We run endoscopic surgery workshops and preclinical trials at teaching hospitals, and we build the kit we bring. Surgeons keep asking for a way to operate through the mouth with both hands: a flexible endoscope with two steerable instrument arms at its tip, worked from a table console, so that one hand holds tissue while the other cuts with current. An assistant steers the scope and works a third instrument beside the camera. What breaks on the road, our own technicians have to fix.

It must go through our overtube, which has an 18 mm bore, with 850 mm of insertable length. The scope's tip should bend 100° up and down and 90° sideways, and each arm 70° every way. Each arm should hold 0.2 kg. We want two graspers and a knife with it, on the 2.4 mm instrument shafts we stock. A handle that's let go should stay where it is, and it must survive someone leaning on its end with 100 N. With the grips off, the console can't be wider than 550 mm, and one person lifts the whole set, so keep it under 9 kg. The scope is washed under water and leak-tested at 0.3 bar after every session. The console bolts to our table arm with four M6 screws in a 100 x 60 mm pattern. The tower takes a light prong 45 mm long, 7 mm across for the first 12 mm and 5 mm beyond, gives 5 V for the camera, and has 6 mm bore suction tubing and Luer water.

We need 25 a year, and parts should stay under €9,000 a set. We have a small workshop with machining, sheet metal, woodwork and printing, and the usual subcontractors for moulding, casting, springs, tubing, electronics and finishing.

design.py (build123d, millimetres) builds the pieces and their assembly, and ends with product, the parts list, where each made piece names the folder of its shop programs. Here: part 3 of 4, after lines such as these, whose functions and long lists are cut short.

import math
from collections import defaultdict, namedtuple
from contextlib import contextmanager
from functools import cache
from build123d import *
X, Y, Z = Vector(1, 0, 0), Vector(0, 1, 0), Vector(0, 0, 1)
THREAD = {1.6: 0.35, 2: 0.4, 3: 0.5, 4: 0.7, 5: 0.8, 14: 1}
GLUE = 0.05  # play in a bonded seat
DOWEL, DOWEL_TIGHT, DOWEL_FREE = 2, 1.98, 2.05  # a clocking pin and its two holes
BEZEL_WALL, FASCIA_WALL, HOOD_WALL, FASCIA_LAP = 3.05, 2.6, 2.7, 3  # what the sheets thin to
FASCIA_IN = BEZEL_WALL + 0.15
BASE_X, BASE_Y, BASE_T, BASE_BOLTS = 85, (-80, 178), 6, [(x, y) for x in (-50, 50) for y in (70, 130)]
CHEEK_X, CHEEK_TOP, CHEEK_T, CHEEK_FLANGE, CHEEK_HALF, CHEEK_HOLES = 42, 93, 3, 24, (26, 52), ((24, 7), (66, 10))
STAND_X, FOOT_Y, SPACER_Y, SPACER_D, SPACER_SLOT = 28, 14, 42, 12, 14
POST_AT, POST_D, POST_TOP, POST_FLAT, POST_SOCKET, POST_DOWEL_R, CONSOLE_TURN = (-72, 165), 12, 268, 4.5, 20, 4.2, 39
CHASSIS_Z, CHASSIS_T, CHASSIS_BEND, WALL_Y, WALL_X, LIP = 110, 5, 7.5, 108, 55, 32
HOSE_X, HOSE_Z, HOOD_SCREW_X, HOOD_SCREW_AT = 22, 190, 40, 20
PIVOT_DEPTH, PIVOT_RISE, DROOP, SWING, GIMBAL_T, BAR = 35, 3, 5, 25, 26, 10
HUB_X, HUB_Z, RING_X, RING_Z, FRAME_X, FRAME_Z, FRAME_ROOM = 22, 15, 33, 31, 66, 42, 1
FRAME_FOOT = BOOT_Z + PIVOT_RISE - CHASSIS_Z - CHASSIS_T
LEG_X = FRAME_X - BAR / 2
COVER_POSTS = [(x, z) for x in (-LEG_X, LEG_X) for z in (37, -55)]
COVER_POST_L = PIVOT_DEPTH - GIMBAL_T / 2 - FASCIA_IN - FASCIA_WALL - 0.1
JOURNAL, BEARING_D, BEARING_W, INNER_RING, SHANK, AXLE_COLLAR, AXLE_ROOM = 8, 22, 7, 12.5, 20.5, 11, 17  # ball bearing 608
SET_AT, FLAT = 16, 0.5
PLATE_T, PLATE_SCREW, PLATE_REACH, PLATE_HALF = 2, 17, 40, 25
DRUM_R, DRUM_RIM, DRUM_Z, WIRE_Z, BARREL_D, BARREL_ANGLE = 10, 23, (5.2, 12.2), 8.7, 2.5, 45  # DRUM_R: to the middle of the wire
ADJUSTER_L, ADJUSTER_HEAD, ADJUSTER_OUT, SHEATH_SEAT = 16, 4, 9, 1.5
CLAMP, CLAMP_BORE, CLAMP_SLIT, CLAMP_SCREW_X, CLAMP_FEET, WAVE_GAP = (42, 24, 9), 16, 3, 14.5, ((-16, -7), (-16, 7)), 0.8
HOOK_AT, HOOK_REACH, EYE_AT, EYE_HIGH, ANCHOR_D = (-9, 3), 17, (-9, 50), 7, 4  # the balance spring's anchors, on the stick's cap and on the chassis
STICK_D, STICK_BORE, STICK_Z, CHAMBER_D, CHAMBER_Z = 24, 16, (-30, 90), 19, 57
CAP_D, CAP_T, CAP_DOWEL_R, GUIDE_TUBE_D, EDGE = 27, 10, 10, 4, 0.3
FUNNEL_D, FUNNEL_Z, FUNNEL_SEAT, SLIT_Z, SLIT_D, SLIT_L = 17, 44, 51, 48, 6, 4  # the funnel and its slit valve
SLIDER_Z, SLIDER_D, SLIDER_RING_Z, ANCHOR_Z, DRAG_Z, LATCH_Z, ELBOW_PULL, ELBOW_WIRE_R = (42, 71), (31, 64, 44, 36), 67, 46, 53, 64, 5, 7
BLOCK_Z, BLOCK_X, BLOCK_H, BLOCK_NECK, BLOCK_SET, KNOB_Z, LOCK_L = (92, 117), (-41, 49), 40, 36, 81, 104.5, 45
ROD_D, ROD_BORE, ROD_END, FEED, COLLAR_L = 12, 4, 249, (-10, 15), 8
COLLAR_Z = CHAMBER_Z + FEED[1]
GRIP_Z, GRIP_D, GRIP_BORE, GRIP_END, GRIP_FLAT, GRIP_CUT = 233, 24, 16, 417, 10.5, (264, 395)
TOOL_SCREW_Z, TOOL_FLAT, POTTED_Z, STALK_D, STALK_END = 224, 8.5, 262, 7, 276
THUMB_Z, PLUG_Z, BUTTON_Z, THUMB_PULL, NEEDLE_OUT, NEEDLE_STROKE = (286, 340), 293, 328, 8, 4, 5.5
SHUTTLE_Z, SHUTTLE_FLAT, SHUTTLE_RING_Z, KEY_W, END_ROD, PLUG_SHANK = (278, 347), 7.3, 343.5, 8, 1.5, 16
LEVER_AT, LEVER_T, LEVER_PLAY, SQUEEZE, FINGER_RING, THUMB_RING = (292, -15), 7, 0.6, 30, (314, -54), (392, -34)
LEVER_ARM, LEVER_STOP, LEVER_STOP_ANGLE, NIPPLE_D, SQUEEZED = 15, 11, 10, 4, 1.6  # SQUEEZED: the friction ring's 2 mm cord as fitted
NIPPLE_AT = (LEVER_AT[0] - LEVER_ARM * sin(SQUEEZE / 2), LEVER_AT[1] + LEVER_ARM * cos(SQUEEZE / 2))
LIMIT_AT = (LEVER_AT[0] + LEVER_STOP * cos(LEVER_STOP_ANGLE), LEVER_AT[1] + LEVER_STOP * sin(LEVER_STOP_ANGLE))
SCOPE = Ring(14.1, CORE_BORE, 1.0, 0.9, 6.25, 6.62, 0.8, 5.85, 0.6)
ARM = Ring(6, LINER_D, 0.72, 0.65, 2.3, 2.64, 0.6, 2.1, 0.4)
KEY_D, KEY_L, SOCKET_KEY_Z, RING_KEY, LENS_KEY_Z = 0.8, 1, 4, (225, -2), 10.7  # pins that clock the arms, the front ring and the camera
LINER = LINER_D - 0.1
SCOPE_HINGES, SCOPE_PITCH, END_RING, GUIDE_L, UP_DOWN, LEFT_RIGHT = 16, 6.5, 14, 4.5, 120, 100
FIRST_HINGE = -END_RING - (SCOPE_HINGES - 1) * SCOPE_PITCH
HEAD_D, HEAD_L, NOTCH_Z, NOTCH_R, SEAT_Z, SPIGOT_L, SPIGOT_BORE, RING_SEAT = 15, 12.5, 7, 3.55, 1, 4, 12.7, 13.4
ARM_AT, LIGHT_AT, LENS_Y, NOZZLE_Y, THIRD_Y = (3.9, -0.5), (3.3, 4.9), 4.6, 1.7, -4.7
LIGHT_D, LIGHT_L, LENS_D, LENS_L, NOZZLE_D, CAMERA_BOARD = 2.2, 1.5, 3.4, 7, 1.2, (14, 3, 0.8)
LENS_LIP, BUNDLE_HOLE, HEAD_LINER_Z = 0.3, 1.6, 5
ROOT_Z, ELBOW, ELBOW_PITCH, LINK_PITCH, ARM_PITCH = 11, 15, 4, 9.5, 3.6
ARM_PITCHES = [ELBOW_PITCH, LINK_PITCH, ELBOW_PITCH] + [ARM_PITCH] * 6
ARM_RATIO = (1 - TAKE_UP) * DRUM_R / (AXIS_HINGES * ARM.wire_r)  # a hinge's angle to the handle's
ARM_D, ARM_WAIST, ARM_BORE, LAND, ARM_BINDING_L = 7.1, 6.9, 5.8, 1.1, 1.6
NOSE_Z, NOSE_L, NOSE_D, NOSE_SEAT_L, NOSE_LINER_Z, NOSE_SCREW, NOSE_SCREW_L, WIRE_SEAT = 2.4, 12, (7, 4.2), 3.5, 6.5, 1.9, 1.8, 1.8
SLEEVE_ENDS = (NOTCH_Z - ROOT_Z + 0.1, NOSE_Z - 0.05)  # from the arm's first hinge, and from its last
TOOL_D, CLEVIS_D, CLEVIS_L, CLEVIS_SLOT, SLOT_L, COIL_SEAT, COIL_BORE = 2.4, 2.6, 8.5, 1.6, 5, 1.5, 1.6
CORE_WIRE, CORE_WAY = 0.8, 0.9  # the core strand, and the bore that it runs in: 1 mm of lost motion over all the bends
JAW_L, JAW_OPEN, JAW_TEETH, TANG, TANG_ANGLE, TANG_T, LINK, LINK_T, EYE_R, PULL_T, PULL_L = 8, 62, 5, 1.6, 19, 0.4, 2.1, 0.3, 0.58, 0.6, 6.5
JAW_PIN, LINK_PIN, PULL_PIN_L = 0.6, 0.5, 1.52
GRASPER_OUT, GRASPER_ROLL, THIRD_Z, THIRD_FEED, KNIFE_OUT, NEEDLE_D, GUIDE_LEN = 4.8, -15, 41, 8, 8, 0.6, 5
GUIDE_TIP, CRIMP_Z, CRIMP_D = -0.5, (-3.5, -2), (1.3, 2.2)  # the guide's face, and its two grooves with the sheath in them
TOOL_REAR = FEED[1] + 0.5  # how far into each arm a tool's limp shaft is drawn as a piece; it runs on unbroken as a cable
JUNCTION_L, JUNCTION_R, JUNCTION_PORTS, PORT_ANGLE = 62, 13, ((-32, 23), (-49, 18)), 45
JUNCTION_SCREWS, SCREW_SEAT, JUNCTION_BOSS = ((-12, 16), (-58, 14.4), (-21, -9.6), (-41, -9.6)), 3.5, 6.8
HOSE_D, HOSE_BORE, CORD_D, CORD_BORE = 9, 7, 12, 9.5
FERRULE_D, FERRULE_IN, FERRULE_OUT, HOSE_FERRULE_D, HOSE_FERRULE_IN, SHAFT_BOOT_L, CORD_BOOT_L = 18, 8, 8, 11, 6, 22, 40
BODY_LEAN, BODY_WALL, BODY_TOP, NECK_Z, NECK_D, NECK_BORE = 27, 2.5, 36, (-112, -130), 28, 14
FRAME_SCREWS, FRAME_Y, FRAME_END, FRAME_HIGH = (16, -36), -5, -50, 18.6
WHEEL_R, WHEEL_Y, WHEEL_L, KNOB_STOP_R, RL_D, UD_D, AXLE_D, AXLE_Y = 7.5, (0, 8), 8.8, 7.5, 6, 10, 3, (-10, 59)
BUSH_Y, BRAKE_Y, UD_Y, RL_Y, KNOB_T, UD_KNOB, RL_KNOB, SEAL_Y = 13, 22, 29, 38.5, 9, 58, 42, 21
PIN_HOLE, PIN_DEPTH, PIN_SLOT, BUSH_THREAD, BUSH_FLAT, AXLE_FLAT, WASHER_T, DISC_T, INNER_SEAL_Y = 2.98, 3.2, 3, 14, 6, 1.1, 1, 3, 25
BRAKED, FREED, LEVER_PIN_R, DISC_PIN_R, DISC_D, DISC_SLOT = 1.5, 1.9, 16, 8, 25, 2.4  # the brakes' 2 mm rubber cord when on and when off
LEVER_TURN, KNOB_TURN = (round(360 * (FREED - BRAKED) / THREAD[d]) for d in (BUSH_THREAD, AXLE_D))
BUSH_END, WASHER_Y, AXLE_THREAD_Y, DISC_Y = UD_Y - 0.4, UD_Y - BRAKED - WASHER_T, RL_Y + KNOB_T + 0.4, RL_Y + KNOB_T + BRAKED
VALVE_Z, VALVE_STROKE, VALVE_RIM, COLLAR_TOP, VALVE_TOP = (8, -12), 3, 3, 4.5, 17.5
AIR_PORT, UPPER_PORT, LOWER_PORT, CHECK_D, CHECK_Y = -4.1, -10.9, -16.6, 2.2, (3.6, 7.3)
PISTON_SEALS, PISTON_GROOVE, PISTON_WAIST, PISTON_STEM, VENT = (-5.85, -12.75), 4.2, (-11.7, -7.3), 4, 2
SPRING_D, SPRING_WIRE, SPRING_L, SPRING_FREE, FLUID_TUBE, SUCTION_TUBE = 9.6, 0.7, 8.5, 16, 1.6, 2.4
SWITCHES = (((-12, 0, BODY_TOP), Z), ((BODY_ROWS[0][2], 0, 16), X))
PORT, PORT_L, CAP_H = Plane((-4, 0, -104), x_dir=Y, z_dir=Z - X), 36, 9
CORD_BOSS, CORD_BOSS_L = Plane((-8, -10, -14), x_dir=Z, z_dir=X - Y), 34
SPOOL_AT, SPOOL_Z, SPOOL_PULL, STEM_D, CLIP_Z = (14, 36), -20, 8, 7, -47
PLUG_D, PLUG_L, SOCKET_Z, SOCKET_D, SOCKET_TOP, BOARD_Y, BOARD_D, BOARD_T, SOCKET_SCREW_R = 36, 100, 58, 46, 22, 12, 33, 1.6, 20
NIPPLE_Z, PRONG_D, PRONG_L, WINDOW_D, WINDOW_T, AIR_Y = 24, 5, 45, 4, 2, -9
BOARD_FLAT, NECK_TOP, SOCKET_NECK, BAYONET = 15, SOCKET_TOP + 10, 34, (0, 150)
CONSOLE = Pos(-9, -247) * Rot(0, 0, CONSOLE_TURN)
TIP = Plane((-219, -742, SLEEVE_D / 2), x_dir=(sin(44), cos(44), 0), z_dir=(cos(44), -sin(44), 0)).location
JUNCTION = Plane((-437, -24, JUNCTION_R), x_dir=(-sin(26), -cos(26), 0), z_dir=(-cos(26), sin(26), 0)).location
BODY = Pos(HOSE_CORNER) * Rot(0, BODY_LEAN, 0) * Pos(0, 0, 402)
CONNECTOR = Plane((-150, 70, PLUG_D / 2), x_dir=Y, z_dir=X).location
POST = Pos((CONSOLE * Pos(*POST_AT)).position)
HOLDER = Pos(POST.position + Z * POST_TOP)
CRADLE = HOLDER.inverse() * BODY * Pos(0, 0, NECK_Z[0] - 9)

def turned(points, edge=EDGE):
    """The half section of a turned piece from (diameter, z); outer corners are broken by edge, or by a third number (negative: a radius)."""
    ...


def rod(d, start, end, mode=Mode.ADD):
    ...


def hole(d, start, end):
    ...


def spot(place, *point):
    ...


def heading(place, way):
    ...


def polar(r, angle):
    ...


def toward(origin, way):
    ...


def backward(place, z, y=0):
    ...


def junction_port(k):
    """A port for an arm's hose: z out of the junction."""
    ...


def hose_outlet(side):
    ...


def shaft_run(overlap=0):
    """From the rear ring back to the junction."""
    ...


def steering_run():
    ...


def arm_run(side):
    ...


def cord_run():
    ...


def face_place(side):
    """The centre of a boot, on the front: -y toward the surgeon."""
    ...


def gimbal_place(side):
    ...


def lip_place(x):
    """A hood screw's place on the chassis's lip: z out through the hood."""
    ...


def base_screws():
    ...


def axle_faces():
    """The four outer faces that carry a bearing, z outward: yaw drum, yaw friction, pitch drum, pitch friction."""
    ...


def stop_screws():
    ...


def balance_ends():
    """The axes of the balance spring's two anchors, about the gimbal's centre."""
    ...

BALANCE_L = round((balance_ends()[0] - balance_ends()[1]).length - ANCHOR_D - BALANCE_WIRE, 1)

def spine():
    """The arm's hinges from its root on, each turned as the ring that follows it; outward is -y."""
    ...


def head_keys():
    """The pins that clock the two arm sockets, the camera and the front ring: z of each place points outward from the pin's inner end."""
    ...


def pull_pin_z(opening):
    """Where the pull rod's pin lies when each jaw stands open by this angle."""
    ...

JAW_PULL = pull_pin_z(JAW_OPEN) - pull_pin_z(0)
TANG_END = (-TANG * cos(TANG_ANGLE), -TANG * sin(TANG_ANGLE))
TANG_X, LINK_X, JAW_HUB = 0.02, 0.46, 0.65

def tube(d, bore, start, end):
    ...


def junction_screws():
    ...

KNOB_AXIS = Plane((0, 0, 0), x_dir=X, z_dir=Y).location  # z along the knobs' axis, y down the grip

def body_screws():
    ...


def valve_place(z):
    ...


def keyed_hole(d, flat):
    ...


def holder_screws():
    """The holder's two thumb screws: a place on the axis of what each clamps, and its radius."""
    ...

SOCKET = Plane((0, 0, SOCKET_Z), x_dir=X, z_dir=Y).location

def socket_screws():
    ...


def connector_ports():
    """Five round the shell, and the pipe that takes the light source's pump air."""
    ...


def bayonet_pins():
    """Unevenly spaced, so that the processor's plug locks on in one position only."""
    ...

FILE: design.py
def make_socket_ring():
    with BuildPart() as part:
        revolve(turned([(BOARD_D - 4, BOARD_Y + BOARD_T), (BOARD_D + 0.3, BOARD_Y + BOARD_T), (BOARD_D + 0.3, SOCKET_TOP), (SOCKET_D - 1, SOCKET_TOP), (SOCKET_D - 1, SOCKET_TOP + 2), (SOCKET_NECK, SOCKET_TOP + 2), (SOCKET_NECK, NECK_TOP - 2), (SOCKET_NECK + 1.4, NECK_TOP - 2, 0), (SOCKET_NECK + 1.4, NECK_TOP), (BOARD_D - 4, NECK_TOP)]))
        for place in socket_screws():
            hole(2.5, spot(SOCKET.inverse() * place, 0, 0, 0), spot(SOCKET.inverse() * place, 0, 0, 2))
        for place in bayonet_pins():
            hole(DOWEL_TIGHT, place.position, spot(place, 0, 0, 7))
    return part.part


def make_soaking_cap():
    """Snaps over the socket's bead while the scope is washed."""
    low, lip, bead, d = SOCKET_TOP + 4.5, SOCKET_NECK - 0.5, SOCKET_NECK + 1.4, SOCKET_NECK + 7
    with BuildPart() as part:
        revolve(turned([(lip, low), (d, low), (d, NECK_TOP + 3, -2), (0, NECK_TOP + 3), (0, NECK_TOP), (bead, NECK_TOP), (bead, NECK_TOP - 2), (lip, NECK_TOP - 2)], 0))
    return part.part


def make_connector_board():
    with BuildPart() as part:
        extrude(keyed_hole(BOARD_D, BOARD_FLAT), BOARD_T)
    return part.part


def make_end_plate():
    with BuildPart() as part:
        revolve(turned([(PRONG_D, -5, 0), (PLUG_D - 6.2, -5), (PLUG_D - 6.2, 0), (PLUG_D - 2, 0), (PLUG_D - 2, 3), (PRONG_D, 3, 0)], 0.5))
        hole(4.1, (0, AIR_Y, -5), (0, AIR_Y, 3))
    return part.part


def make_light_prong():
    """Fits the light source's socket, and holds the end of the light bundle behind a window."""
    with BuildPart() as part:
        revolve(turned([(3.5, -8, 0), (PRONG_D - GLUE, -8), (PRONG_D - GLUE, 0), (7, 0), (7, 12), (PRONG_D, 12), (PRONG_D, PRONG_L, 0.1), (WINDOW_D + GLUE, PRONG_L, 0), (WINDOW_D + GLUE, PRONG_L - WINDOW_T), (3.5, PRONG_L - WINDOW_T, 0)], 0.2))
    return part.part


def fitting(bore, outside):
    """A shank that is bonded in the connector, a collar, and what stands above it."""
    with BuildPart() as part:
        revolve(turned([(bore, -4, 0), (4, -4), (4, 0), (7, 0), (7, 2, 0), *outside, (bore, outside[-1][1], 0)], 0.2))
    return part.part


def make_nipple(): return fitting(FLUID_TUBE + 0.1, [(4.5, 2), (4, 10.3)])  # for the water, with a 6% Luer taper
def make_air_pipe(): return fitting(FLUID_TUBE + 0.1, [(3.2, 2), (3.2, 12)])
def make_suction_nipple(): return fitting(SUCTION_TUBE + 0.1, [(5.6, 2), (5.6, 7), (7, 7, 0), (7, 8), (5.6, 16)])  # barbed, for tubing of 6 mm bore


def make_earth_terminal():
    """A 4 mm plug pin, with a solder cup for the lead."""
    with BuildPart() as part:
        revolve(turned([(0, -1), (1, -1), (1, -4, 0), (4, -4), (4, 0), (7, 0), (7, 2), (4, 2), (4, 14, -1.5), (0, 14)], 0.2))
    return part.part


# ---- Bought parts

def headed_screw(d, length, head, key):
    """Bears on z = 0; head: its outline as (diameter, z)."""
    top = head[-1][1]
    with BuildPart() as part:
        revolve(turned([(0, -length), (d, -length, 0.1 * d), *head, (0, top)], 0))
        with BuildSketch(Plane.XY.offset(top)):
            RegularPolygon(key / 2, 6, major_radius=False)
        extrude(amount=-0.45 * d, mode=Mode.SUBTRACT)
    return part.part


KEY = {3: 2.5, 4: 3, 5: 4}


def make_cap_screw(d, length): return headed_screw(d, length, [(d, 0), (1.5 * d + 1, 0), (1.5 * d + 1, d, 0.1 * d)], KEY[d])
def make_button_screw(d, length): return headed_screw(d, length, [(d, 0), (1.9 * d, 0), (1.9 * d, 0.1 * d), (1.5 * d, 0.38 * d), (0.8 * d, 0.55 * d)], d / 2 + 0.5)
def make_sunk_screw(d, length): return headed_screw(d, length, [(d, -0.62 * d), (2.24 * d, 0)], 0.6 * d)
def make_set_screw(d, length): return headed_screw(d, length, [(d, 0)], d / 2)


def make_tapping_screw(length):
    with BuildPart() as part:
        revolve(turned([(0, -length), (0.4, -length), (2.2, 1.8 - length), (2.2, 0), (4.2, 0), (4.2, 1.8, -0.8), (0, 1.8)], 0))
        for turn in (0, 90):
            with Locations(Pos(0, 0, 1.8) * Rot(0, 0, turn)):
                Box(2.2, 0.5, 1.8, mode=Mode.SUBTRACT)
    return part.part


def knurled_head(d, length, head, collar, high):
    with BuildPart() as part:
        revolve(turned([(0, -length), (d, -length), (d, 0), (0.55 * head, 0), (0.55 * head, collar), (head, collar), (head, high, -1), (0, high)]))
        with Locations(Z * high), PolarLocations(head / 2 + 0.3, 16):
            Cylinder(head / 18, 2 * (high - collar), mode=Mode.SUBTRACT)
    return part.part


def make_nut(d):
    with BuildPart() as part:
        with BuildSketch():
            RegularPolygon((1.5 * d + 1) / 2, 6, major_radius=False)
            Circle(d / 2, mode=Mode.SUBTRACT)
        extrude(amount=d / 2)
    return part.part


def make_stiff_nut():
    with BuildPart() as part:
        with BuildSketch():
            RegularPolygon(4, 6, major_radius=False)
        extrude(amount=4.7)
        rod(7.5, Z * 4.7, Z * 6.2)
        hole(5, Z * 0, Z * 6.2)
    return part.part


def make_o_ring(bore, cord):
    with BuildPart() as part:
        Torus((bore + cord) / 2, cord / 2)
    return part.part


def make_bearing_outer(): return tube(BEARING_D, INNER_RING + 0.1, 0, BEARING_W)
def make_bearing_inner(): return tube(INNER_RING, JOURNAL, 0, BEARING_W)


def make_knife_plug():
    with BuildPart() as part:
        revolve(turned([(0, -PLUG_SHANK), (5, -PLUG_SHANK, 0.8), (5, 0), (10, 0), (10, 9, -1), (7, 9), (7, 2), (4, 2), (4, 8, -1), (0, 8)], 0.2))
    return part.part


def make_spring_hook():
    with BuildPart() as part:
        revolve(turned([(0, -7), (ANCHOR_D, -7), (ANCHOR_D, 0), (6, 0), (6, HOOK_REACH - 6), (ANCHOR_D, HOOK_REACH - 6), (ANCHOR_D, HOOK_REACH + 6), (6, HOOK_REACH + 6, 0), (6, HOOK_REACH + 7.5), (0, HOOK_REACH + 7.5)]))
    return part.part


def make_spring_eye():
    with BuildPart() as part:
        rod(ANCHOR_D, Z * -18, Z * (ANCHOR_D / 2))
        hole(1.5, X * -ANCHOR_D, X * ANCHOR_D)
    return part.part


def make_slit_valve():
    with BuildPart() as part:
        revolve(turned([(TOOL_D, 0), (SLIT_D, 0), (SLIT_D, SLIT_L), (SLIT_D - 1, SLIT_L), (TOOL_D, 1.5)], 0))
    return part.part


def make_thumb_screw(length): return knurled_head(3, length, 12, 5, 7.5)
def make_lock_knob(): return knurled_head(5, LOCK_L, 20, 2, 14)
def make_dowel(d, length): return tube(d, 0, 0, length)
def make_wave_washer(): return tube(9, 4.3, 0, 0.5)
def make_insert(): return tube(4, 3, -4, 0)
def make_light_window(): return tube(LIGHT_D, 0, -LIGHT_L, 0)
def make_prong_window(): return tube(WINDOW_D, 0, PRONG_L - WINDOW_T, PRONG_L)
def make_check_valve(): return tube(CHECK_D, 1.2, *CHECK_Y)
def make_leak_valve(): return fitting(2, [(6, 2), (6, 9)])
def make_grasper_coil(): return tube(TOOL_D, COIL_BORE, -TOOL_REAR - GRASPER_OUT, -CLEVIS_L)
def make_knife_coil(): return tube(COIL_BORE - GLUE, CORE_WAY, -TOOL_REAR - KNIFE_OUT, GUIDE_TIP - GUIDE_LEN)


def make_camera():
    with BuildPart() as part:
        rod(LENS_D, Z * -LENS_L, Z * 0)
        key = Z * (LENS_KEY_Z - HEAD_L + LENS_LIP)
        hole(KEY_D + GLUE, key + Y * (LENS_D / 2 - 0.45), key + Y * LENS_D)
    return part.part


def make_third_coil():
    """Its black coating ends in a short ferrule."""
    rear = SEAT_Z + 0.5 - THIRD_Z
    with BuildPart() as part:
        revolve(turned([(COIL_BORE, rear), (TOOL_D, rear), (TOOL_D, -CLEVIS_L - 3.3), (CLEVIS_D + 0.1, -CLEVIS_L - 3), (CLEVIS_D + 0.1, -CLEVIS_L - 0.3), (TOOL_D, -CLEVIS_L), (COIL_BORE, -CLEVIS_L)], 0))
    return part.part


def make_potting():
    """Seals a hose's end round the liner and the six sheaths, so that the scope holds pressure and keeps water out.
    From here to its seat each sheath has a shrunk-on jacket, and is packed with silicone grease round its wire"""
    with BuildPart() as part:
        with BuildSketch(Plane.XY.offset(-10)):
            Circle(HOSE_BORE / 2)
            Circle(LINER / 2, mode=Mode.SUBTRACT)
            with Locations(*(polar(BUNDLE_R, angle) for angle in (45, 90, 135, 225, 270, 315))):
                Circle(SHEATH / 2, mode=Mode.SUBTRACT)
        extrude(amount=12)
    return part.part


def make_port_coil():
    """The stretch of the third tool's coil that lies in the port, with the sleeve at the end of its working length"""
    with BuildPart() as part:
        revolve(turned([(COIL_BORE, -10), (TOOL_D, -10), (TOOL_D, CAP_H + THIRD_FEED), (5, CAP_H + THIRD_FEED), (5, CAP_H + THIRD_FEED + 3), (COIL_BORE, CAP_H + THIRD_FEED + 3)], 0))
    return part.part


def make_switch():
    with BuildPart() as part:
        revolve(turned([(0, -8), (9, -8), (9, 0), (12, 0), (12, 2), (10, 2), (10, 7, -3), (0, 7)]))
    return part.part


# ---- Where each copy goes, what it moves with, and the step that fits it

SIDES = {-1: "left", 1: "right"}
places, bodies, plans = defaultdict(list), defaultdict(list, frame=[]), [[]]
joins, joints, stops, loops, couples, slings, bends, springs = ([] for _ in range(8))


def xyz(vector):
    return [round(c, 5) for c in vector]


def put(piece, place, body="frame", **joined):
    """Places a copy and returns its name; joined: the copy that it is glued, pressed or welded to."""
    places[piece].append(place)
    copy = f"{piece}-{len(places[piece])}"
    bodies[body].append(copy)
    joins.extend([copy, other, how] for how, other in joined.items())
    return copy


def step(copies, way=None, travel=0, **words):
    plans[-1].append({"put": copies, **({"from": xyz(way), "travel": travel} if plans[-1] and travel else {}), **words})


def fit(piece, place, body="frame", way=Z, travel=10, **joined):
    """Places a copy that comes in from this way of its own frame."""
    copy = put(piece, place, body, **joined)
    step([copy], heading(place, way), travel)
    return copy


@contextmanager
def aside(name, way, travel):
    plans.append([])
    yield
    steps = plans.pop()
    plans[-1].append({"group": name, "steps": steps})
    step(["@" + name], way, travel)


def joint(name, kind, on, moves, place, axis, span=None, **words):
    joints.append({"name": name, "type": kind, "on": on, "moves": moves, "at": xyz(place.position), "axis": xyz(heading(place, axis)), **({"range": span} if span else {}), **words})


def stop(name, ends, *between):
    stops.extend({"joint": name, "at": end, "between": list(between)} for end in ends)


def pulled(name, drive, ratio):
    couples.append({"follows": name, "drive": drive, "ratio": ratio, "cable": True})


def adjuster(place, body, nut_behind=False):
    """A wire's tensioner with its lock nut, before or behind the plate; place: the mouth of the sheath's seat."""
    with aside(f"adjuster {len(places['Adjuster']) + 1}", heading(place, -Z), ADJUSTER_L):
        fit("Adjuster", place, body)
        if not nut_behind:
            fit("Lock nut", place * Pos(0, 0, ADJUSTER_OUT - 2), body)
    if nut_behind:
        fit("Lock nut", place * Pos(0, 0, ADJUSTER_OUT + PLATE_T), body, travel=6)


def adjuster_place(plate, x, reach, z):
    return plate * Plane((x, reach + PLATE_T + ADJUSTER_OUT, z), x_dir=X, z_dir=-Y).location


def set_screw(piece, place, body, tip, z, length, travel=30):
    """Bears on a flat, and goes in with thread-locker."""
    fit(piece, place * toward((0, tip + length, z), Y), body, travel=travel)


def gimbal_axis(name, faces, housing, fixed, moving, **words):
    """Two bearings; the axle with the wire drum on one side, and the one in the friction clamp on the other."""
    seats = []
    for face in faces:
        seat = face * Pos(0, 0, -BEARING_W)
        seats.append(put("Bearing inner ring", seat, moving))
        step([put("Bearing outer ring", seat, fixed, press=housing), seats[-1]], heading(face, Z), 10)
    drum_side, far_side = faces
    fit("Sheath plate", drum_side, fixed)
    for x in (-1, 1):
        fit("Plate screw", drum_side * Pos(x * PLATE_SCREW, 0, PLATE_T), fixed)
        adjuster(adjuster_place(drum_side, x * DRUM_R, PLATE_REACH, WIRE_Z), fixed)
    fit("Drum axle", drum_side, moving, travel=25, glue=seats[0])
    axle = fit("Friction axle", far_side, moving, travel=25, glue=seats[1])
    for face in faces:
        set_screw("Axle screw", face, moving, JOURNAL / 2 - FLAT, -SET_AT, 8)
    fit("Drum", drum_side, moving, travel=12)
    set_screw("Axle screw", drum_side, moving, JOURNAL / 2 - FLAT, WIRE_Z, 8, PLATE_REACH)
    clamp = fit("Friction clamp", far_side, fixed, travel=12)
    step([put("Clamp foot screw", far_side * Pos(x, y, CLAMP[2]), fixed) for x, y in CLAMP_FEET], heading(far_side, Z), 18)
    jaw = far_side * toward((CLAMP_SCREW_X, CLAMP[1] / 2, CLAMP[2] / 2), Y)
    fit("Wave washer", jaw, fixed)
    fit("Clamp screw", jaw * Pos(0, 0, WAVE_GAP), fixed, travel=28)
    # The adjusters set both wires to 20 N with the arm straight, so that the pair shares a load at the jaws.
    joint(name, "hinge", fixed, moving, drum_side, Z, [-SWING, SWING], holds_by=[clamp, axle], **words)


def gimbal(side):
    return CONSOLE * gimbal_place(side)


def stick_place(side):
    return gimbal(side) * Rot(DROOP + 90, 0, 0)


def drum_places(side):
    """The yaw and the pitch drum: place, the body that turns it, and the body that holds its sheaths."""
    name = SIDES[side]
    yaw, pitch = (gimbal(side) * face for face in axle_faces()[::2])
    return (yaw, f"{name} gimbal ring", "frame"), (pitch, f"{name} stick", f"{name} gimbal ring")


def elbow_adjuster(side):
    return stick_place(side) * Pos(0, -ELBOW_WIRE_R, STICK_Z[0] - CAP_T - ADJUSTER_OUT)


def build_gimbal(side):
    name, centre, stick = SIDES[side], gimbal(side), stick_place(side)
    ring_body, stick_body = f"{name} gimbal ring", f"{name} stick"
    drooped, tail = centre * Rot(DROOP, 0, 0), stick * Pos(0, 0, STICK_Z[0])
    with aside(f"{name} gimbal", Z, 20):
        frame = fit("Gimbal frame", centre)
        with aside(f"{name} ring", heading(centre, Y), 160):
            ring = fit("Gimbal ring", centre, ring_body)
            with aside(f"{name} hub", heading(stick, Z), 50):
                hub = fit("Gimbal hub", drooped, stick_body)
                tube = fit("Stick", stick, stick_body, travel=50, glue=hub)
                fit("Stick pin", drooped * Pos(0, 0, HUB_Z - 6), stick_body, press=hub)
            gimbal_axis(f"{name} handle pitch", [centre * face for face in axle_faces()[2:]], ring, ring_body, stick_body)
        gimbal_axis(f"{name} handle yaw", [centre * face for face in axle_faces()[:2]], frame, "frame", ring_body, after={f"{SIDES[-side]} handle pitch": SWING})
        with aside(f"{name} cap", heading(stick, -Z), 90):
            cap = fit("Stick cap", tail, stick_body, glue=tube)
            fit("Dowel", tail * Pos(CAP_DOWEL_R, 0, -3), stick_body, press=cap)
            guide = fit("Guide tube", stick, stick_body, glue=cap)
            adjuster(elbow_adjuster(side), stick_body)
            fit("Spring hook", tail * toward((*HOOK_AT, -CAP_T), -Z), stick_body)
        funnel = fit("Funnel", stick, stick_body, travel=50, glue=guide)
        fit("Slit valve", stick * Pos(0, 0, SLIT_Z), stick_body, travel=45, glue=funnel)
        wedge = fit("Stop block", centre, way=Y, travel=25)
        step([put("Stop screw", centre * place) for place in stop_screws()], heading(centre, Y), 37)
    stop(f"{name} handle yaw", (-SWING, SWING), ring, wedge)
    stop(f"{name} handle pitch", (-SWING, SWING), tube, ring)
    for x in (-LEG_X, LEG_X):
        fit("Leg screw", centre * toward((x, 0, -FRAME_FOOT - CHASSIS_T), -Z), travel=15)
    hook, eye = (spot(centre, *end) for end in balance_ends())
    with aside(f"{name} eye", Z, 14):
        fit("Spring eye", centre * Pos(balance_ends()[1]))
        fit("Lock nut", centre * Pos(*EYE_AT, -FRAME_FOOT), way=-Z, travel=14)
    coil = toward(eye, hook - eye) * Pos(0, 0, ANCHOR_D / 2)
    spring = put("Balance spring", coil)
    step([spring], heading(centre, -X), 15)
    springs.append({"copy": spring, "from": ["frame", xyz(coil.position)], "to": [stick_body, xyz(spot(coil, 0, 0, BALANCE_L))]})
    return tube


def build_handle(side, tube, fascia):
    name, stick = SIDES[side], stick_place(side)
    stick_body, slider_body, handle = f"{name} stick", f"{name} elbow slider", f"{name} handle"
    boot = fit("Boot", CONSOLE * face_place(side) * Pos(0, FASCIA_IN) * Rot(90, 0, 0), travel=70, snap=fascia)
    slings.append([boot, "frame", stick_body])
    slider = fit("Elbow slider", stick, slider_body, travel=55)
    bends.append([boot, slider])
    fit("Slider ring", stick, slider_body, travel=25, glue=slider)
    anchor, _ = (fit("Wire anchor", stick * Pos(0, 0, ANCHOR_Z) * Rot(turn, 0, 0), slider_body, travel=20, glue=slider) for turn in (90, -90))
    for way in (X, -X):
        fit("Drag screw", stick * toward(way * SLIDER_D[1] / 2 + Z * DRAG_Z, way), slider_body, travel=22)
    latch = fit("Latch screw", stick * toward((0, STICK_D / 2 + 12, LATCH_Z), Y), slider_body, travel=15)
    # One wire opens the elbow and one folds it. Of the slider's 5 mm the elbow takes 0.8; the rest stretches the wire that pulls, to 30 N at either end
    joint(f"{name} elbow", "slide", stick_body, slider_body, stick * Pos(0, 0, ANCHOR_Z), Z, [-ELBOW_PULL, 0], holds_by=[latch, tube], after={"spool": SPOOL_PULL})
    stop(f"{name} elbow", (-ELBOW_PULL, 0), anchor, tube)
    clocked = stick * Rot(0, 0, -90 * (side < 0))
    with aside(f"{name} rod", heading(stick, Z), 30):
        shank = fit("Rod", clocked, handle)
        collar = fit("Rod collar", stick * Pos(0, 0, COLLAR_Z), handle, -Z, glue=shank)
    inward = stick * Rot(0, 0, 180 * (side > 0))
    guide = fit("Block", inward, stick_body, travel=180)
    for way in (X, -X):
        fit("Long set screw", stick * toward(way * BLOCK_NECK / 2 + Z * BLOCK_SET, way), stick_body)
    lock = fit("Lock knob", inward * toward((ROD_D / 2 + LOCK_L, 0, KNOB_Z), X), stick_body, travel=50)
    joint(f"{name} rod", "turn-slide", stick_body, handle, stick * Pos(0, 0, KNOB_Z), -Z, {"slide": list(FEED), "turn": [-180, 180]}, holds_by=[lock, shank], **({"after": {"thumb lever": SQUEEZE}} if side < 0 else {}))
    stop(f"{name} rod.slide", FEED[:1], collar, guide)
    stop(f"{name} rod.slide", FEED[1:], collar, tube)
    neck = fit("Grip collar", clocked, handle, travel=36)
    fit("Tool screw", clocked * toward((TOOL_FLAT, 0, TOOL_SCREW_Z), X), handle)
    if side < 0:
        grip = fit("Forceps grip", stick, handle, travel=45, glue=neck)
        with aside("lever", heading(stick, Z), 30):
            lever = fit("Thumb lever", stick, "thumb lever")
            nipple = stick * Pos(0, *NIPPLE_AT[::-1]) * Rot(0, 90, 0)
            fit("Rod nipple", nipple, "thumb lever")  # it swivels in the lever, and stays square to the rod
            for way in (Z, -Z):
                fit("Nipple screw", nipple * toward(way * (END_ROD / 2 + 2.5), way), "thumb lever", travel=4)
            ring = fit("Lever ring", stick * toward((LEVER_T / 2 + LEVER_PLAY - SQUEEZED / 2, *LEVER_AT[::-1]), X), "thumb lever")
        pivot, limit = (stick * toward((-7, y, z), X) for z, y in (LEVER_AT, LIMIT_AT))
        pins = [fit("Lever pin", place, handle, travel=20, glue=grip) for place in (pivot, limit)]
        joint("thumb lever", "hinge", handle, "thumb lever", pivot * Pos(0, 0, 7), Z, [0, SQUEEZE], holds_by=[ring, grip])
        stop("thumb lever", [0], lever, pins[1])
        stop("thumb lever", [SQUEEZE], lever, grip)
    else:
        grip = fit("Knife grip", stick, handle, travel=45, glue=neck)
        with aside("shuttle", heading(stick, Z), 140):
            fit("Shuttle", stick, "thumb slide")
            ring = fit("Shuttle ring", stick * Pos(0, 0, SHUTTLE_RING_Z), "thumb slide")
        slide = fit("Thumb slide", stick, "thumb slide", Y)
        fit("Slide screw", stick * toward((0, GRIP_FLAT + 6.1, BUTTON_Z), Y), "thumb slide", travel=16)
        fit("Knife plug", stick * toward((0, END_ROD / 2 + PLUG_SHANK, PLUG_Z), Y), "thumb slide", travel=18)
        fit("Grip cap", stick * Pos(0, 0, GRIP_END), handle, glue=grip)
        joint("thumb slide", "slide", handle, "thumb slide", stick * Pos(0, 0, PLUG_Z), -Z, [-THUMB_PULL, 0], holds_by=[ring, grip])
        stop("thumb slide", (-THUMB_PULL, 0), slide, grip)


def build_console():
    chassis = fit("Chassis", CONSOLE * Pos(0, 0, CHASSIS_Z))
    ferrules = {side: fit("Hose ferrule", CONSOLE * hose_outlet(side) * Pos(0, 0, HOSE_FERRULE_IN - 2), way=-Z, glue=chassis) for side in SIDES}
    tubes = {side: build_gimbal(side) for side in SIDES}
    for side in SIDES:
        feet = [CONSOLE * Pos(side * STAND_X, y, CHEEK_TOP) for y in (-SPACER_Y, SPACER_Y)]
        step([put("Spacer", place) for place in feet], -Z, 25)
        fit("Cheek", CONSOLE * Pos(side * CHEEK_X, 0, BASE_T) * Rot(0, 0, 180 * (side < 0)), way=-Z)
        step([put("Cheek screw", place * toward(Z * -CHEEK_T, -Z)) for place in feet], -Z, 30)
    posts = []
    for place in (gimbal(side) * toward((x, -GIMBAL_T / 2, z), Y) for side in SIDES for x, z in COVER_POSTS):
        posts.append(fit("Cover post", place * Pos(0, 0, -COVER_POST_L), way=-Z))
        fit("Cover screw", place * Pos(0, 0, GIMBAL_T), travel=37)
    with aside("front", heading(CONSOLE, -Y), 130):  # the frames hold the posts in place while the front is bonded to them
        bezel = fit("Bezel", CONSOLE)
        fascia = fit("Fascia", CONSOLE, way=Y, travel=130, glue=bezel)
    joins.extend([post, fascia, "glue"] for post in posts)
    for side in SIDES:
        build_handle(side, tubes[side], fascia)
    fit("Hood", CONSOLE, way=Y, travel=130)  # it hangs back on the two hoses until the wires are hooked on and tensioned
    return ferrules


def hinge_pins(piece, ring, place, axis, body, lugs):
    """Two pins, each held in an outer lug by a laser spot; the hinge runs on molybdenum disulphide."""
    for way in (axis, -axis):
        fit(piece, place * toward(way * ring.inner, way), body, travel=2, weld=lugs)


def bind(piece, place, body, *over):
    """Thread, wound tight over a sleeve's end and set in epoxy."""
    binding = put(piece, place, body)
    step([binding], in_place="wound")
    joins.extend([binding, other, "tie"] for other in over)


def arm_root(side):
    return TIP * Pos(-side * ARM_AT[0], ARM_AT[1], ROOT_Z) * Rot(0, 0, -side * 90)


def arm_body(side, k):
    """What follows the arm's hinge k."""
    return "head" if k < 0 else f"{SIDES[side]} nose" if k == len(ARM_PITCHES) else f"{SIDES[side]} arm ring {k + 1}"


def nose_tip(side):
    return arm_root(side) * spine()[-1] * Pos(0, 0, NOSE_Z + NOSE_L) * Rot(0, 0, side * 90)


def build_arm(side, head):
    name, root = SIDES[side], arm_root(side)
    kinds = ["Elbow ring", "Elbow link", "Elbow ring"] + ["Arm ring"] * 6 + ["Nose ring"]
    with aside(f"{name} arm", heading(TIP, Z), 14):
        rings = [fit("Arm socket", root, "head", glue=head)]
        for k, (piece, hinge) in enumerate(zip(kinds, spine())):
            crossed = k > 3 and k % 2 == 0
            place = root * hinge * Rot(0, 0, 90 if crossed else 180 * (piece == "Nose ring" and side > 0))
            ring = fit(piece, place, arm_body(side, k), travel=3)
            hinge_pins("Arm pin", ARM, place, X, arm_body(side, k - 1), rings[-1])
            title = f"{name} elbow {k + 1}" if k < 4 else f"{name} arm {'up' if crossed else 'across'} {k // 2 - 1}"
            joint(title, "hinge", arm_body(side, k - 1), arm_body(side, k), root * hinge, X if k < 4 else Y * -side if crossed else X * -side)
            pulled(title, *((f"{name} elbow", ELBOW / ELBOW_PULL) if k < 2 else (f"{name} elbow 2", -1) if k < 4 else (f"{name} handle {'pitch' if crossed else 'yaw'}", ARM_RATIO)))
            rings.append(ring)
        for piece in ("Arm braid", "Arm sleeve"):
            sleeve = fit(piece, root, "head", travel=50, glue=rings[0])
            joins.append([sleeve, rings[-1], "glue"])
            slings.append([sleeve, "head", arm_body(side, k)])
            bends.extend([sleeve, inner] for inner in rings[1:-1])
        bind("Arm binding", root * Pos(0, 0, SLEEVE_ENDS[0]), "head", sleeve)
        bind("Arm binding", place * Pos(0, 0, SLEEVE_ENDS[1] - ARM_BINDING_L), arm_body(side, k), sleeve)
        nose = fit("Nose", place * Pos(0, 0, NOSE_Z), arm_body(side, k), glue=ring)
        # The screw's hole opens into the arm, so the screw is set in epoxy, which seals it
        fit("Nose screw", place * toward((ARM.bore / 2 + NOSE_SCREW_L, 0, NOSE_Z + NOSE_SCREW), X), arm_body(side, k), travel=3, glue=nose)
    return rings

def build_grasper(name, place, body, coil, drive, stroke):
    """Two jaws on a pin, closed by a rod through two links; the drive's stroke shuts them."""
    pull_z, rod_body = pull_pin_z(JAW_OPEN), f"{name} pull rod"
    across = place * Rot(0, 90, 0)
    with aside(name, heading(place, Z), 45):
        clevis = fit("Clevis", place, body)
        with aside(f"{name} jaws", heading(place, Z), 12):
            pull = fit("Pull rod", place * Plane((PULL_T / 2, 0, pull_z), x_dir=Z, z_dir=-X).location, rod_body)
            fit("Pull pin", place * toward((-PULL_PIN_L / 2, 0, pull_z), X), rod_body, travel=2, solder=pull)
            for half, roll in (("upper", 0), ("lower", 180)):
                jaw_body, link_body, rolled = f"{name} {half} jaw", f"{name} {half} link", place * Rot(0, 0, roll)
                opened = rolled * Rot(-JAW_OPEN, 0, 0)
                eye, pin = spot(opened, LINK_X + LINK_T, *TANG_END[::-1]), spot(rolled, LINK_X + LINK_T, 0, pull_z)
                with aside(f"{name} {half} half", heading(rolled, X), 3):
                    jaw = fit("Jaw", opened, jaw_body)
                    fit("Tang pin", opened * toward((TANG_X, *TANG_END[::-1]), X), jaw_body, travel=2, solder=jaw)
                    fit("Jaw link", Plane(eye, x_dir=pin - eye, z_dir=heading(rolled, -X)).location, link_body, -Z, 2)
                joint(jaw_body, "hinge", body, jaw_body, rolled, X)
                joint(link_body, "hinge", jaw_body, link_body, Pos(eye - rolled.position) * rolled, X)
                loops.append({"between": [link_body, rod_body], "at": xyz(pin), "axis": xyz(heading(place, X))})
        fit("Jaw pin", across * Pos(0, 0, 0.05 - CLEVIS_D / 2), body, travel=3, solder=clevis)
        shaft = fit(coil, place, body, -Z, 3, solder=clevis)  # soldered over the spigot only, and limp behind it
    joint(rod_body, "slide", body, rod_body, place * Pos(0, 0, pull_z), -Z)
    pulled(rod_body, drive, JAW_PULL / stroke)  # the jaws meet after about a third of the stroke; the rest stretches the wire, and is their grip
    return shaft


def tool_place(side):
    return nose_tip(side) * (Pos(0, 0, GRASPER_OUT) * Rot(0, 0, GRASPER_ROLL) if side < 0 else Pos(0, 0, KNIFE_OUT))


THIRD = TIP * Pos(0, THIRD_Y, THIRD_Z) * Rot(0, 0, 90)


def build_tools(rings):
    for side, name in SIDES.items():
        joint(f"{name} tool", "turn-slide", f"{name} nose", f"{name} tool", nose_tip(side), Z)
        for move in ("slide", "turn"):
            pulled(f"{name} tool.{move}", f"{name} rod.{move}", 1)
    shafts = [(build_grasper("grasper", tool_place(-1), "left tool", "Grasper coil", "thumb lever", SQUEEZE), -1)]
    build_grasper("third grasper", THIRD, "third tool", "Third coil", "spool", SPOOL_PULL)
    joint("third tool", "slide", "head", "third tool", THIRD, Z)
    pulled("third tool", "third feed", 1)
    knife = tool_place(1)
    with aside("knife", heading(knife, Z), 30):
        guide = fit("Needle guide", knife, "right tool")
        fit("Needle", knife, "needle", -Z, 12)
        shafts += [(fit("Knife coil", knife, "right tool", -Z, weld=guide), 1), (fit("Knife sheath", knife, "right tool", travel=30, crimp=guide), 1)]
    bends.extend([shaft, ring] for shaft, side in shafts for ring in rings[side][-6:-1])
    joint("needle", "slide", "right tool", "needle", knife, Z)
    pulled("needle", "thumb slide", NEEDLE_STROKE / THUMB_PULL)  # the rest of the slide's way is lost motion, and holds the needle on its stop


def scope_body(k):
    """What follows the bending section's hinge k."""
    return "frame" if k < 0 else "head" if k == SCOPE_HINGES - 1 else f"scope ring {k + 1}"


def booted(kind, place, hose, flange=0):
    """A hose's end: its strain boot goes on, then the ferrule."""
    boot = fit(f"{kind} boot", place * Pos(0, 0, flange), way=-Z, travel=55)
    end = fit(f"{kind} ferrule", place, way=-Z, travel=20, glue=hose)
    joins.append([boot, end, "glue"])
    return end


def close_seam(name, place, way, travel, wells=()):
    """The sealant is laid on the primed seam, and cures shut in between the halves. It carries no load: the pieces that pass the seam
    locate the halves, and the screws draw their faces hard together. For service it is cut, and laid anew."""
    step([put(f"{name} sealant", place), *(put("Screw sealant", place * well) for well in wells)], in_place="poured")
    return fit(f"{name} near half", place, way=way, travel=travel)


def build_scope():
    """From the head back to the shaft's ferrule."""
    head = fit("Head", TIP, "head")
    with aside("camera", heading(TIP, -Z), 18):  # soldered and potted with the cable's end before it goes in
        camera = fit("Camera", TIP * Pos(0, LENS_Y, HEAD_L - LENS_LIP), "head", glue=head)
        fit("Camera board", TIP * Plane((0, LENS_Y + CAMERA_BOARD[2] / 2, HEAD_L - LENS_LIP - LENS_L), x_dir=-Z, z_dir=-Y).location, "head", X, 5, solder=camera)
    for x in (-LIGHT_AT[0], LIGHT_AT[0]):
        fit("Light window", TIP * Pos(x, LIGHT_AT[1], HEAD_L), "head", glue=head)
    fit("Nozzle", TIP * Pos(0, NOZZLE_Y, HEAD_L), "head", glue=head)
    arm_rings = {side: build_arm(side, head) for side in SIDES}
    hinge = lambda k: TIP * Pos(0, 0, FIRST_HINGE + k * SCOPE_PITCH) * Rot(0, 0, 90 * (k % 2))
    front = fit("Front ring", hinge(SCOPE_HINGES - 1), "head", -Z, glue=head)
    for place in head_keys():
        fit("Key pin", TIP * place, "head", travel=3, glue=head)
    for k in reversed(range(SCOPE_HINGES)):
        ring = fit("Scope ring" if k else "Rear ring", hinge(max(0, k - 1)), scope_body(k - 1), -Z, 3)
        hinge_pins("Scope pin", SCOPE, hinge(k), X, scope_body(k - 1), ring)
        title = f"scope {'across' if k % 2 else 'up'} {k // 2 + 1}"
        joint(title, "hinge", scope_body(k - 1), scope_body(k), hinge(k), X if k % 2 else -X)
        pulled(title, "left-right knob" if k % 2 else "up-down knob", 2 / SCOPE_HINGES)  # the rings take 0.78 of what the wheel winds on
    for piece in ("Scope braid", "Scope sleeve"):
        sleeve = fit(piece, TIP, way=-Z, travel=130, glue=ring)
        joins.append([sleeve, front, "glue"])
        slings.append([sleeve, "frame", "head"])
    bind("Head binding", TIP, "head", sleeve)
    with aside("shaft", heading(TIP, -Z), 12):
        core = fit("Shaft core", Pos(), glue=ring)
        jacket = put("Shaft jacket", Pos(), glue=core)  # fused to the braid by heat while straight, and limp afterward
        step([jacket], along=core)
    bind("Seam binding", TIP * Pos(0, 0, FIRST_HINGE - END_RING), "frame", sleeve, jacket)
    booted("Shaft", JUNCTION, jacket)
    return arm_rings


def build_junction(console_ferrules):
    fit("Junction far half", JUNCTION, way=-X, travel=20)
    neck = backward(BODY, NECK_Z[1])
    with aside("steering hose", heading(JUNCTION, X), 20):
        hose = fit("Steering hose", Pos())
        booted("Shaft", neck, hose)
        fit("Shaft ferrule", backward(JUNCTION, -JUNCTION_L), way=-Z, travel=20, glue=hose)
    for side, name in SIDES.items():
        with aside(f"{name} hose", heading(JUNCTION, X), 20):
            hose = fit(f"{name.capitalize()} hose", Pos(), glue=console_ferrules[side])
            fit("Hose ferrule", JUNCTION * junction_port(side < 0), way=-Z, glue=hose)
            step([put("Potting", arm_run(side).stations[-1].location, glue=hose)], in_place="poured")
    close_seam("Junction", JUNCTION, X, 20)
    step([put("Shell screw", JUNCTION * place * Pos(0, 0, SCREW_SEAT)) for place in junction_screws()], heading(JUNCTION, X), 25)


KNOBS = BODY * KNOB_AXIS
STEERING_FRAME = KNOBS * Pos(0, 0, FRAME_Y - PLATE_T)


def knob_adjuster(x, y):
    return adjuster_place(STEERING_FRAME, x, -FRAME_END, y - FRAME_Y + PLATE_T)


def build_steering():
    at = lambda y: KNOBS * Pos(0, 0, y)
    shell = fit("Body far half", BODY, way=Y, travel=25)
    bush = fit("Knob bush", KNOBS, way=-Z, travel=20, glue=shell)
    with aside("wheels", heading(KNOBS, -Z), 70):
        frame = fit("Steering frame", STEERING_FRAME)
        fit("Knob axle", KNOBS, solder=frame)
        fit("Axle nut", STEERING_FRAME * Pos(0, 0, -1.5), way=-Z)
        for x in (-WHEEL_R, WHEEL_R):
            for y in WHEEL_Y:
                adjuster(knob_adjuster(x, y), "frame", nut_behind=y == WHEEL_Y[1])  # staggered, so that a spanner takes each nut
        wheels = (("left-right", FRAME_Y + 0.1 + PIN_DEPTH - 6, -Z, LEFT_RIGHT, frame, INNER_SEAL_Y), ("up-down", BUSH_Y - 0.1 - PIN_DEPTH, Z, UP_DOWN, bush, SEAL_Y))
        for name, pin_y, way, span, limit, seal_y in wheels:
            with aside(f"{name} wheel", heading(KNOBS, Z), 70):
                shaft = fit(f"{name.capitalize()} shaft", KNOBS, f"{name} wheel")
                stop(f"{name} knob", (-span, span), fit("Stop pin", at(pin_y) * Pos(0, -KNOB_STOP_R), f"{name} wheel", way, press=shaft), limit)
                fit(f"{name.capitalize()} seal", at(seal_y), f"{name} wheel", travel=40)
        fit("Axle seal", at(RL_Y + KNOB_T - 0.65), "left-right wheel", travel=15)
    step([put("Shell screw", BODY * toward((0, FRAME_Y - PLATE_T, z), -Y)) for z in FRAME_SCREWS], heading(BODY, -Y), 15)

    def knob(name, y, d):
        copy = fit(f"{name.capitalize()} knob", at(y), f"{name} wheel", travel=30)
        set_screw("Long set screw", at(y), f"{name} wheel", d / 2 - FLAT, KNOB_T / 2, 8)
        return copy

    fit("Brake lever", KNOBS, "up-down brake", travel=40)
    pin = fit("Long set screw", at(WASHER_Y) * Pos(0, -LEVER_PIN_R), "up-down brake")  # both stop pins are set to height, and held by their tight threads in the acetal
    stop("up-down brake", (-LEVER_TURN, 0), pin, shell)
    fit("Brake washer", at(WASHER_Y), travel=35)
    brakes = [(fit("Up-down brake ring", at(UD_Y - BRAKED / 2), travel=35), knob("up-down", UD_Y, UD_D))]
    outer = knob("left-right", RL_Y, RL_D)
    brakes.append((fit("Left-right brake ring", at(DISC_Y - BRAKED / 2), travel=12), outer))
    disc = fit("Brake disc", at(DISC_Y), travel=12)
    fit("Brake knob", at(DISC_Y + DISC_T), "left-right brake")
    pin = fit("Long set screw", at(DISC_Y + DISC_T + 6) * Pos(DISC_PIN_R), "left-right brake")
    stop("left-right brake", (0, KNOB_TURN), pin, disc)
    for name, y, span, pair in zip(("up-down", "left-right"), (UD_Y, RL_Y), (UP_DOWN, LEFT_RIGHT), brakes):
        joint(f"{name} knob", "hinge", "frame", f"{name} wheel", at(y), Z, [-span, span], holds_by=list(pair))
    # Both brakes stand applied. Turned back to their other stop they leave a light drag, which keeps them there.
    joint("up-down brake", "screw", "frame", "up-down brake", at(BRAKE_Y), Z, [-LEVER_TURN, 0], pitch=THREAD[BUSH_THREAD])
    joint("left-right brake", "screw", "frame", "left-right brake", at(DISC_Y), Z, [0, KNOB_TURN], pitch=THREAD[AXLE_D])
    for name, z in zip(("suction", "air-water"), VALVE_Z):
        place, body = BODY * valve_place(z), f"{name} valve"
        with aside(f"{name} cylinder", heading(place, -Y), 25):
            cylinder = fit(f"{name.capitalize()} cylinder", place, glue=shell)
            fit("Valve plug", place, way=-Z, solder=cylinder)
            if name == "air-water":
                fit("Check valve", place * toward(Z * AIR_PORT, Y), glue=cylinder)
        with aside(body, heading(place, Z), 20):
            piston = fit("Valve piston", place, body)
            for y in PISTON_SEALS:
                fit("Piston seal", place * Pos(0, 0, y), body, -Z)
            collar = fit("Valve collar", place, travel=16, snap=cylinder)
            spring = fit("Valve spring", place * Pos(0, 0, COLLAR_TOP), travel=12)
            button = fit("Valve button", place, body, glue=piston)
        joint(body, "slide", "frame", body, place, -Z, [0, VALVE_STROKE])
        stop(body, [0], piston, collar)
        stop(body, [VALVE_STROKE], button, collar)
        springs.append({"copy": spring, "from": ["frame", xyz(spot(place, 0, 0, COLLAR_TOP))], "to": [body, xyz(spot(place, 0, 0, COLLAR_TOP + SPRING_L))]})
    for at_face, way in SWITCHES:
        fit("Remote switch", BODY * toward(at_face, way), glue=shell)
    mouth = BODY * PORT.location * Pos(0, 0, PORT_L)
    port = put("Port", mouth)
    step([port], heading(BODY, -Y), 20)
    near = close_seam("Body", BODY, -Y, 25, body_screws()[:2])
    step([put("Shell screw", BODY * place * Pos(0, 0, SCREW_SEAT)) for place in body_screws()], heading(BODY, -Y), 30)
    fit("Slit valve", mouth * Pos(0, 0, 5 - SLIT_L), glue=port)
    cap = fit("Port cap", mouth, snap=port)
    coil = fit("Port coil", mouth, "third feed", travel=30)
    joint("third feed", "slide", "frame", "third feed", mouth, -Z, [-THIRD_FEED, THIRD_FEED], holds_by=[cap, coil], comes_out=True)
    stop("third feed", [THIRD_FEED], coil, cap)
    return near


def build_cord(shell):
    boss = BODY * CORD_BOSS.location * Pos(0, 0, CORD_BOSS_L)
    with aside("cord", heading(boss, Z), 12):
        cord = fit("Supply cord", Pos())
        ferrules = [booted("Cord", place, cord, 2) for place in (boss, backward(CONNECTOR, 0))]
        joins.append([ferrules[0], shell, "glue"])
        housing = fit("Connector shell", CONNECTOR, travel=12, glue=ferrules[1])
        fit("Connector board", CONNECTOR * SOCKET * Pos(0, 0, BOARD_Y), travel=15, glue=housing)  # sealed in, as the scope is washed under water
        with aside("socket", heading(CONNECTOR, Y), 15):
            ring = fit("Socket ring", CONNECTOR * SOCKET, glue=housing)
            for place in bayonet_pins():
                fit("Dowel", CONNECTOR * SOCKET * place, press=ring)
        step([put("Socket screw", CONNECTOR * place * Pos(0, 0, 2)) for place in socket_screws()], heading(CONNECTOR, Y), 10)
        fit("Soaking cap", CONNECTOR * SOCKET, snap=ring)
        with aside("prong", heading(CONNECTOR, Z), 10):
            plate = fit("End plate", CONNECTOR * Pos(0, 0, PLUG_L), glue=housing)
            prong = fit("Light prong", CONNECTOR * Pos(0, 0, PLUG_L + 3), solder=plate)
            fit("Prong window", CONNECTOR * Pos(0, 0, PLUG_L + 3), glue=prong)
        for piece, (name, place) in zip(("Suction nipple", "Leak valve", "Earth terminal", "Air pipe", "Nipple", "Air pipe"), connector_ports().items()):
            fit(piece, CONNECTOR * place, glue=plate if name == "pump air" else housing)


STEM = HOLDER * Pos(CRADLE.position + Vector(*SPOOL_AT)) * Rot(180, 0, 0) * Pos(0, 0, -CLIP_Z)


def build_holder():
    holder = put("Holder", HOLDER)
    step([holder], path=[xyz(heading(BODY, Z * -50)), xyz(heading(BODY, X * 40))])
    with aside("post", -Z, 25):
        post = fit("Post", POST * Pos(0, 0, BASE_T))
        fit("Dowel", POST * Pos(POST_DOWEL_R, 0, BASE_T - 2), way=-Z, press=post)
    for place, r in holder_screws():
        fit("Insert", HOLDER * place * Pos(0, 0, r + 6), press=holder)  # knurled, and pressed in hot
        fit("Holder screw", HOLDER * place * Pos(0, 0, r + 8))
    with aside("forceps handle", Vector(*SPOOL_AT).normalized(), 16):
        stem = fit("Forceps stem", STEM, snap=holder)
        spool = fit("Forceps spool", STEM * Pos(0, 0, SPOOL_Z), "spool", travel=45)
        pin = fit("Lever pin", STEM * toward((0, -7, SPOOL_Z), Y), "spool", travel=16, glue=spool)
    joint("spool", "slide", "frame", "spool", STEM * Pos(0, 0, SPOOL_Z), -Z, [0, SPOOL_PULL], holds_by="hand")
    stop("spool", (0, SPOOL_PULL), pin, stem)
    fit("Base", CONSOLE, way=-Z)
    step([put("Base screw", CONSOLE * toward(at, -Z)) for at in [*base_screws(), POST_AT]], -Z, 20)
    for x, y in base_screws():
        step([put("Base nut", CONSOLE * Pos(x, y, BASE_T + CHEEK_T))], path=[[0, 0, 10], xyz(heading(CONSOLE, Y * y * 5))])


def build():
    ferrules = build_console()
    with aside("endoscope", heading(CONSOLE, Y), 40):
        arm_rings = build_scope()
        build_junction(ferrules)
        build_cord(build_steering())
        build_tools(arm_rings)
    step([put("Hood screw", CONSOLE * lip_place(side * HOOD_SCREW_X) * Pos(0, 0, HOOD_WALL)) for side in SIDES], heading(CONSOLE * lip_place(0), Z), 10)
    build_holder()


# ---- Wires, tubes and leads, each followed from the tip to the rear

# The arms' wires are 1 x 19 strand, fine in the tip and heavy from the shaft on, where a brazed sleeve joins the two; all steering wires are PTFE-coated.
# Past its adjuster each is joined likewise to a tail of supple 7 x 19 rope, which is what winds on the drum.
FINE_WIRE, FINE_SHEATH, WIRE, SHEATH, SCOPE_WIRE, COAX, LEAD, CORE_PITCH = 0.35, 0.8, 0.7, SHEATH_SEAT - 0.1, 0.5, 1.6, 0.6, 0.75
ARM_LANE, THIRD_LANE, CAMERA_LANE, LIGHT_LANE, FLUID_LANE, BUNDLE_R, SHEATH_R, CORD_R = 3.1, (0, -3.25), (0, 3.3), (1.9, 4), 0.82, 2.3, 5.5, 3
YAW_BOW, PITCH_BOW, OPENING_BOW, CLOSING_BOW, LINER_BOW = 38, 55, -42, 48, 42  # the rise of each slack bow in the console
STEEL = "stainless steel 304"


def at(body, place, x=0, y=0, z=0, way=Z):
    return [body, xyz(spot(place, x, y, z)), xyz(heading(place, Vector(way).normalized()))]


def in_body(*points):
    return [at("frame", BODY, *point[:3], point[3:]) for point in points]


def along(run, x, y):
    return [at("frame", station.location, x, y) for station in run.stations]


def down_arm(side, first, angle=None):
    """Through the arm's rings from this one back: in the middle, or in the wire holes at an angle about the scope's axis."""
    x, y = (0, 0) if angle is None else polar(ARM.wire_r, angle + side * 90)
    faces = lambda k: (ARM_PITCHES[k] - ARM.face if k < len(ARM_PITCHES) else ARM.face + 0.1, ARM.face)
    points = [at(arm_body(side, k), arm_root(side) * spine()[k], x, y, z, -Z) for k in range(first, -1, -1) for z in faces(k)]
    return points + [at("head", arm_root(side), x, y, z, -Z) for z in (-ARM.face, -3.05, SEAT_Z - ROOT_Z)]


def down_scope(x, y, guided=False):
    """Through the bending section: by the middle of each ring, or by both ends of its wire guide."""
    rows = (SCOPE_PITCH - SCOPE.face, SCOPE.face) if guided else (SCOPE_PITCH / 2,)
    points = [at(scope_body(k), TIP, x, y, FIRST_HINGE + k * SCOPE_PITCH + z, -Z) for k in reversed(range(SCOPE_HINGES)) for z in rows]
    return points + [at("frame", TIP, x, y, FIRST_HINGE - z, -Z) for z in (SCOPE.face, SCOPE.face + GUIDE_L + 0.05)]


def beside_liner(side, r, angle):
    dx, dy = polar(r, angle - side * 45)
    return dx - side * ARM_LANE, dy


def to_console(side, r=0, angle=0):
    """From the shaft's front end to the inside of the console, at this radius from the arm's liner."""
    x, y = beside_liner(side, r, angle)
    port, hose, dx = JUNCTION * junction_port(side < 0), arm_run(side), x + side * ARM_LANE
    branch = [at("frame", JUNCTION, x, y, -19 * (side < 0), -Z), at("frame", port, dx, -y, -16)]
    return along(shaft_run(), -x, y)[:-1] + branch + along(hose, dx, -y) + [at("frame", hose.stations[-1].location, dx, -y, 5)]


def bowed(run, end, rise):
    """On to a point that moves with a gimbal, in a bow that gives the slack for its swing."""
    first, last = Vector(run[-1][1]), Vector(end[1])
    return run + [["frame", xyz((first + last) / 2 + Z * rise), xyz((last - first).normalized())], end]


def to_steering(x, y):
    """From the shaft's front end into the steering body's grip."""
    return along(shaft_run(), -x, y) + along(steering_run(), -x, y) + [at("frame", steering_run().stations[-1].location, -x, y, 13)]


def down_cord(k, out=0):
    """From the steering body into the connector, on one of the cord's nine lanes."""
    x, y = polar(CORD_R + out, 40 * k)
    return [at("frame", BODY * CORD_BOSS.location, x, y, 15)] + along(cord_run(), x, y)
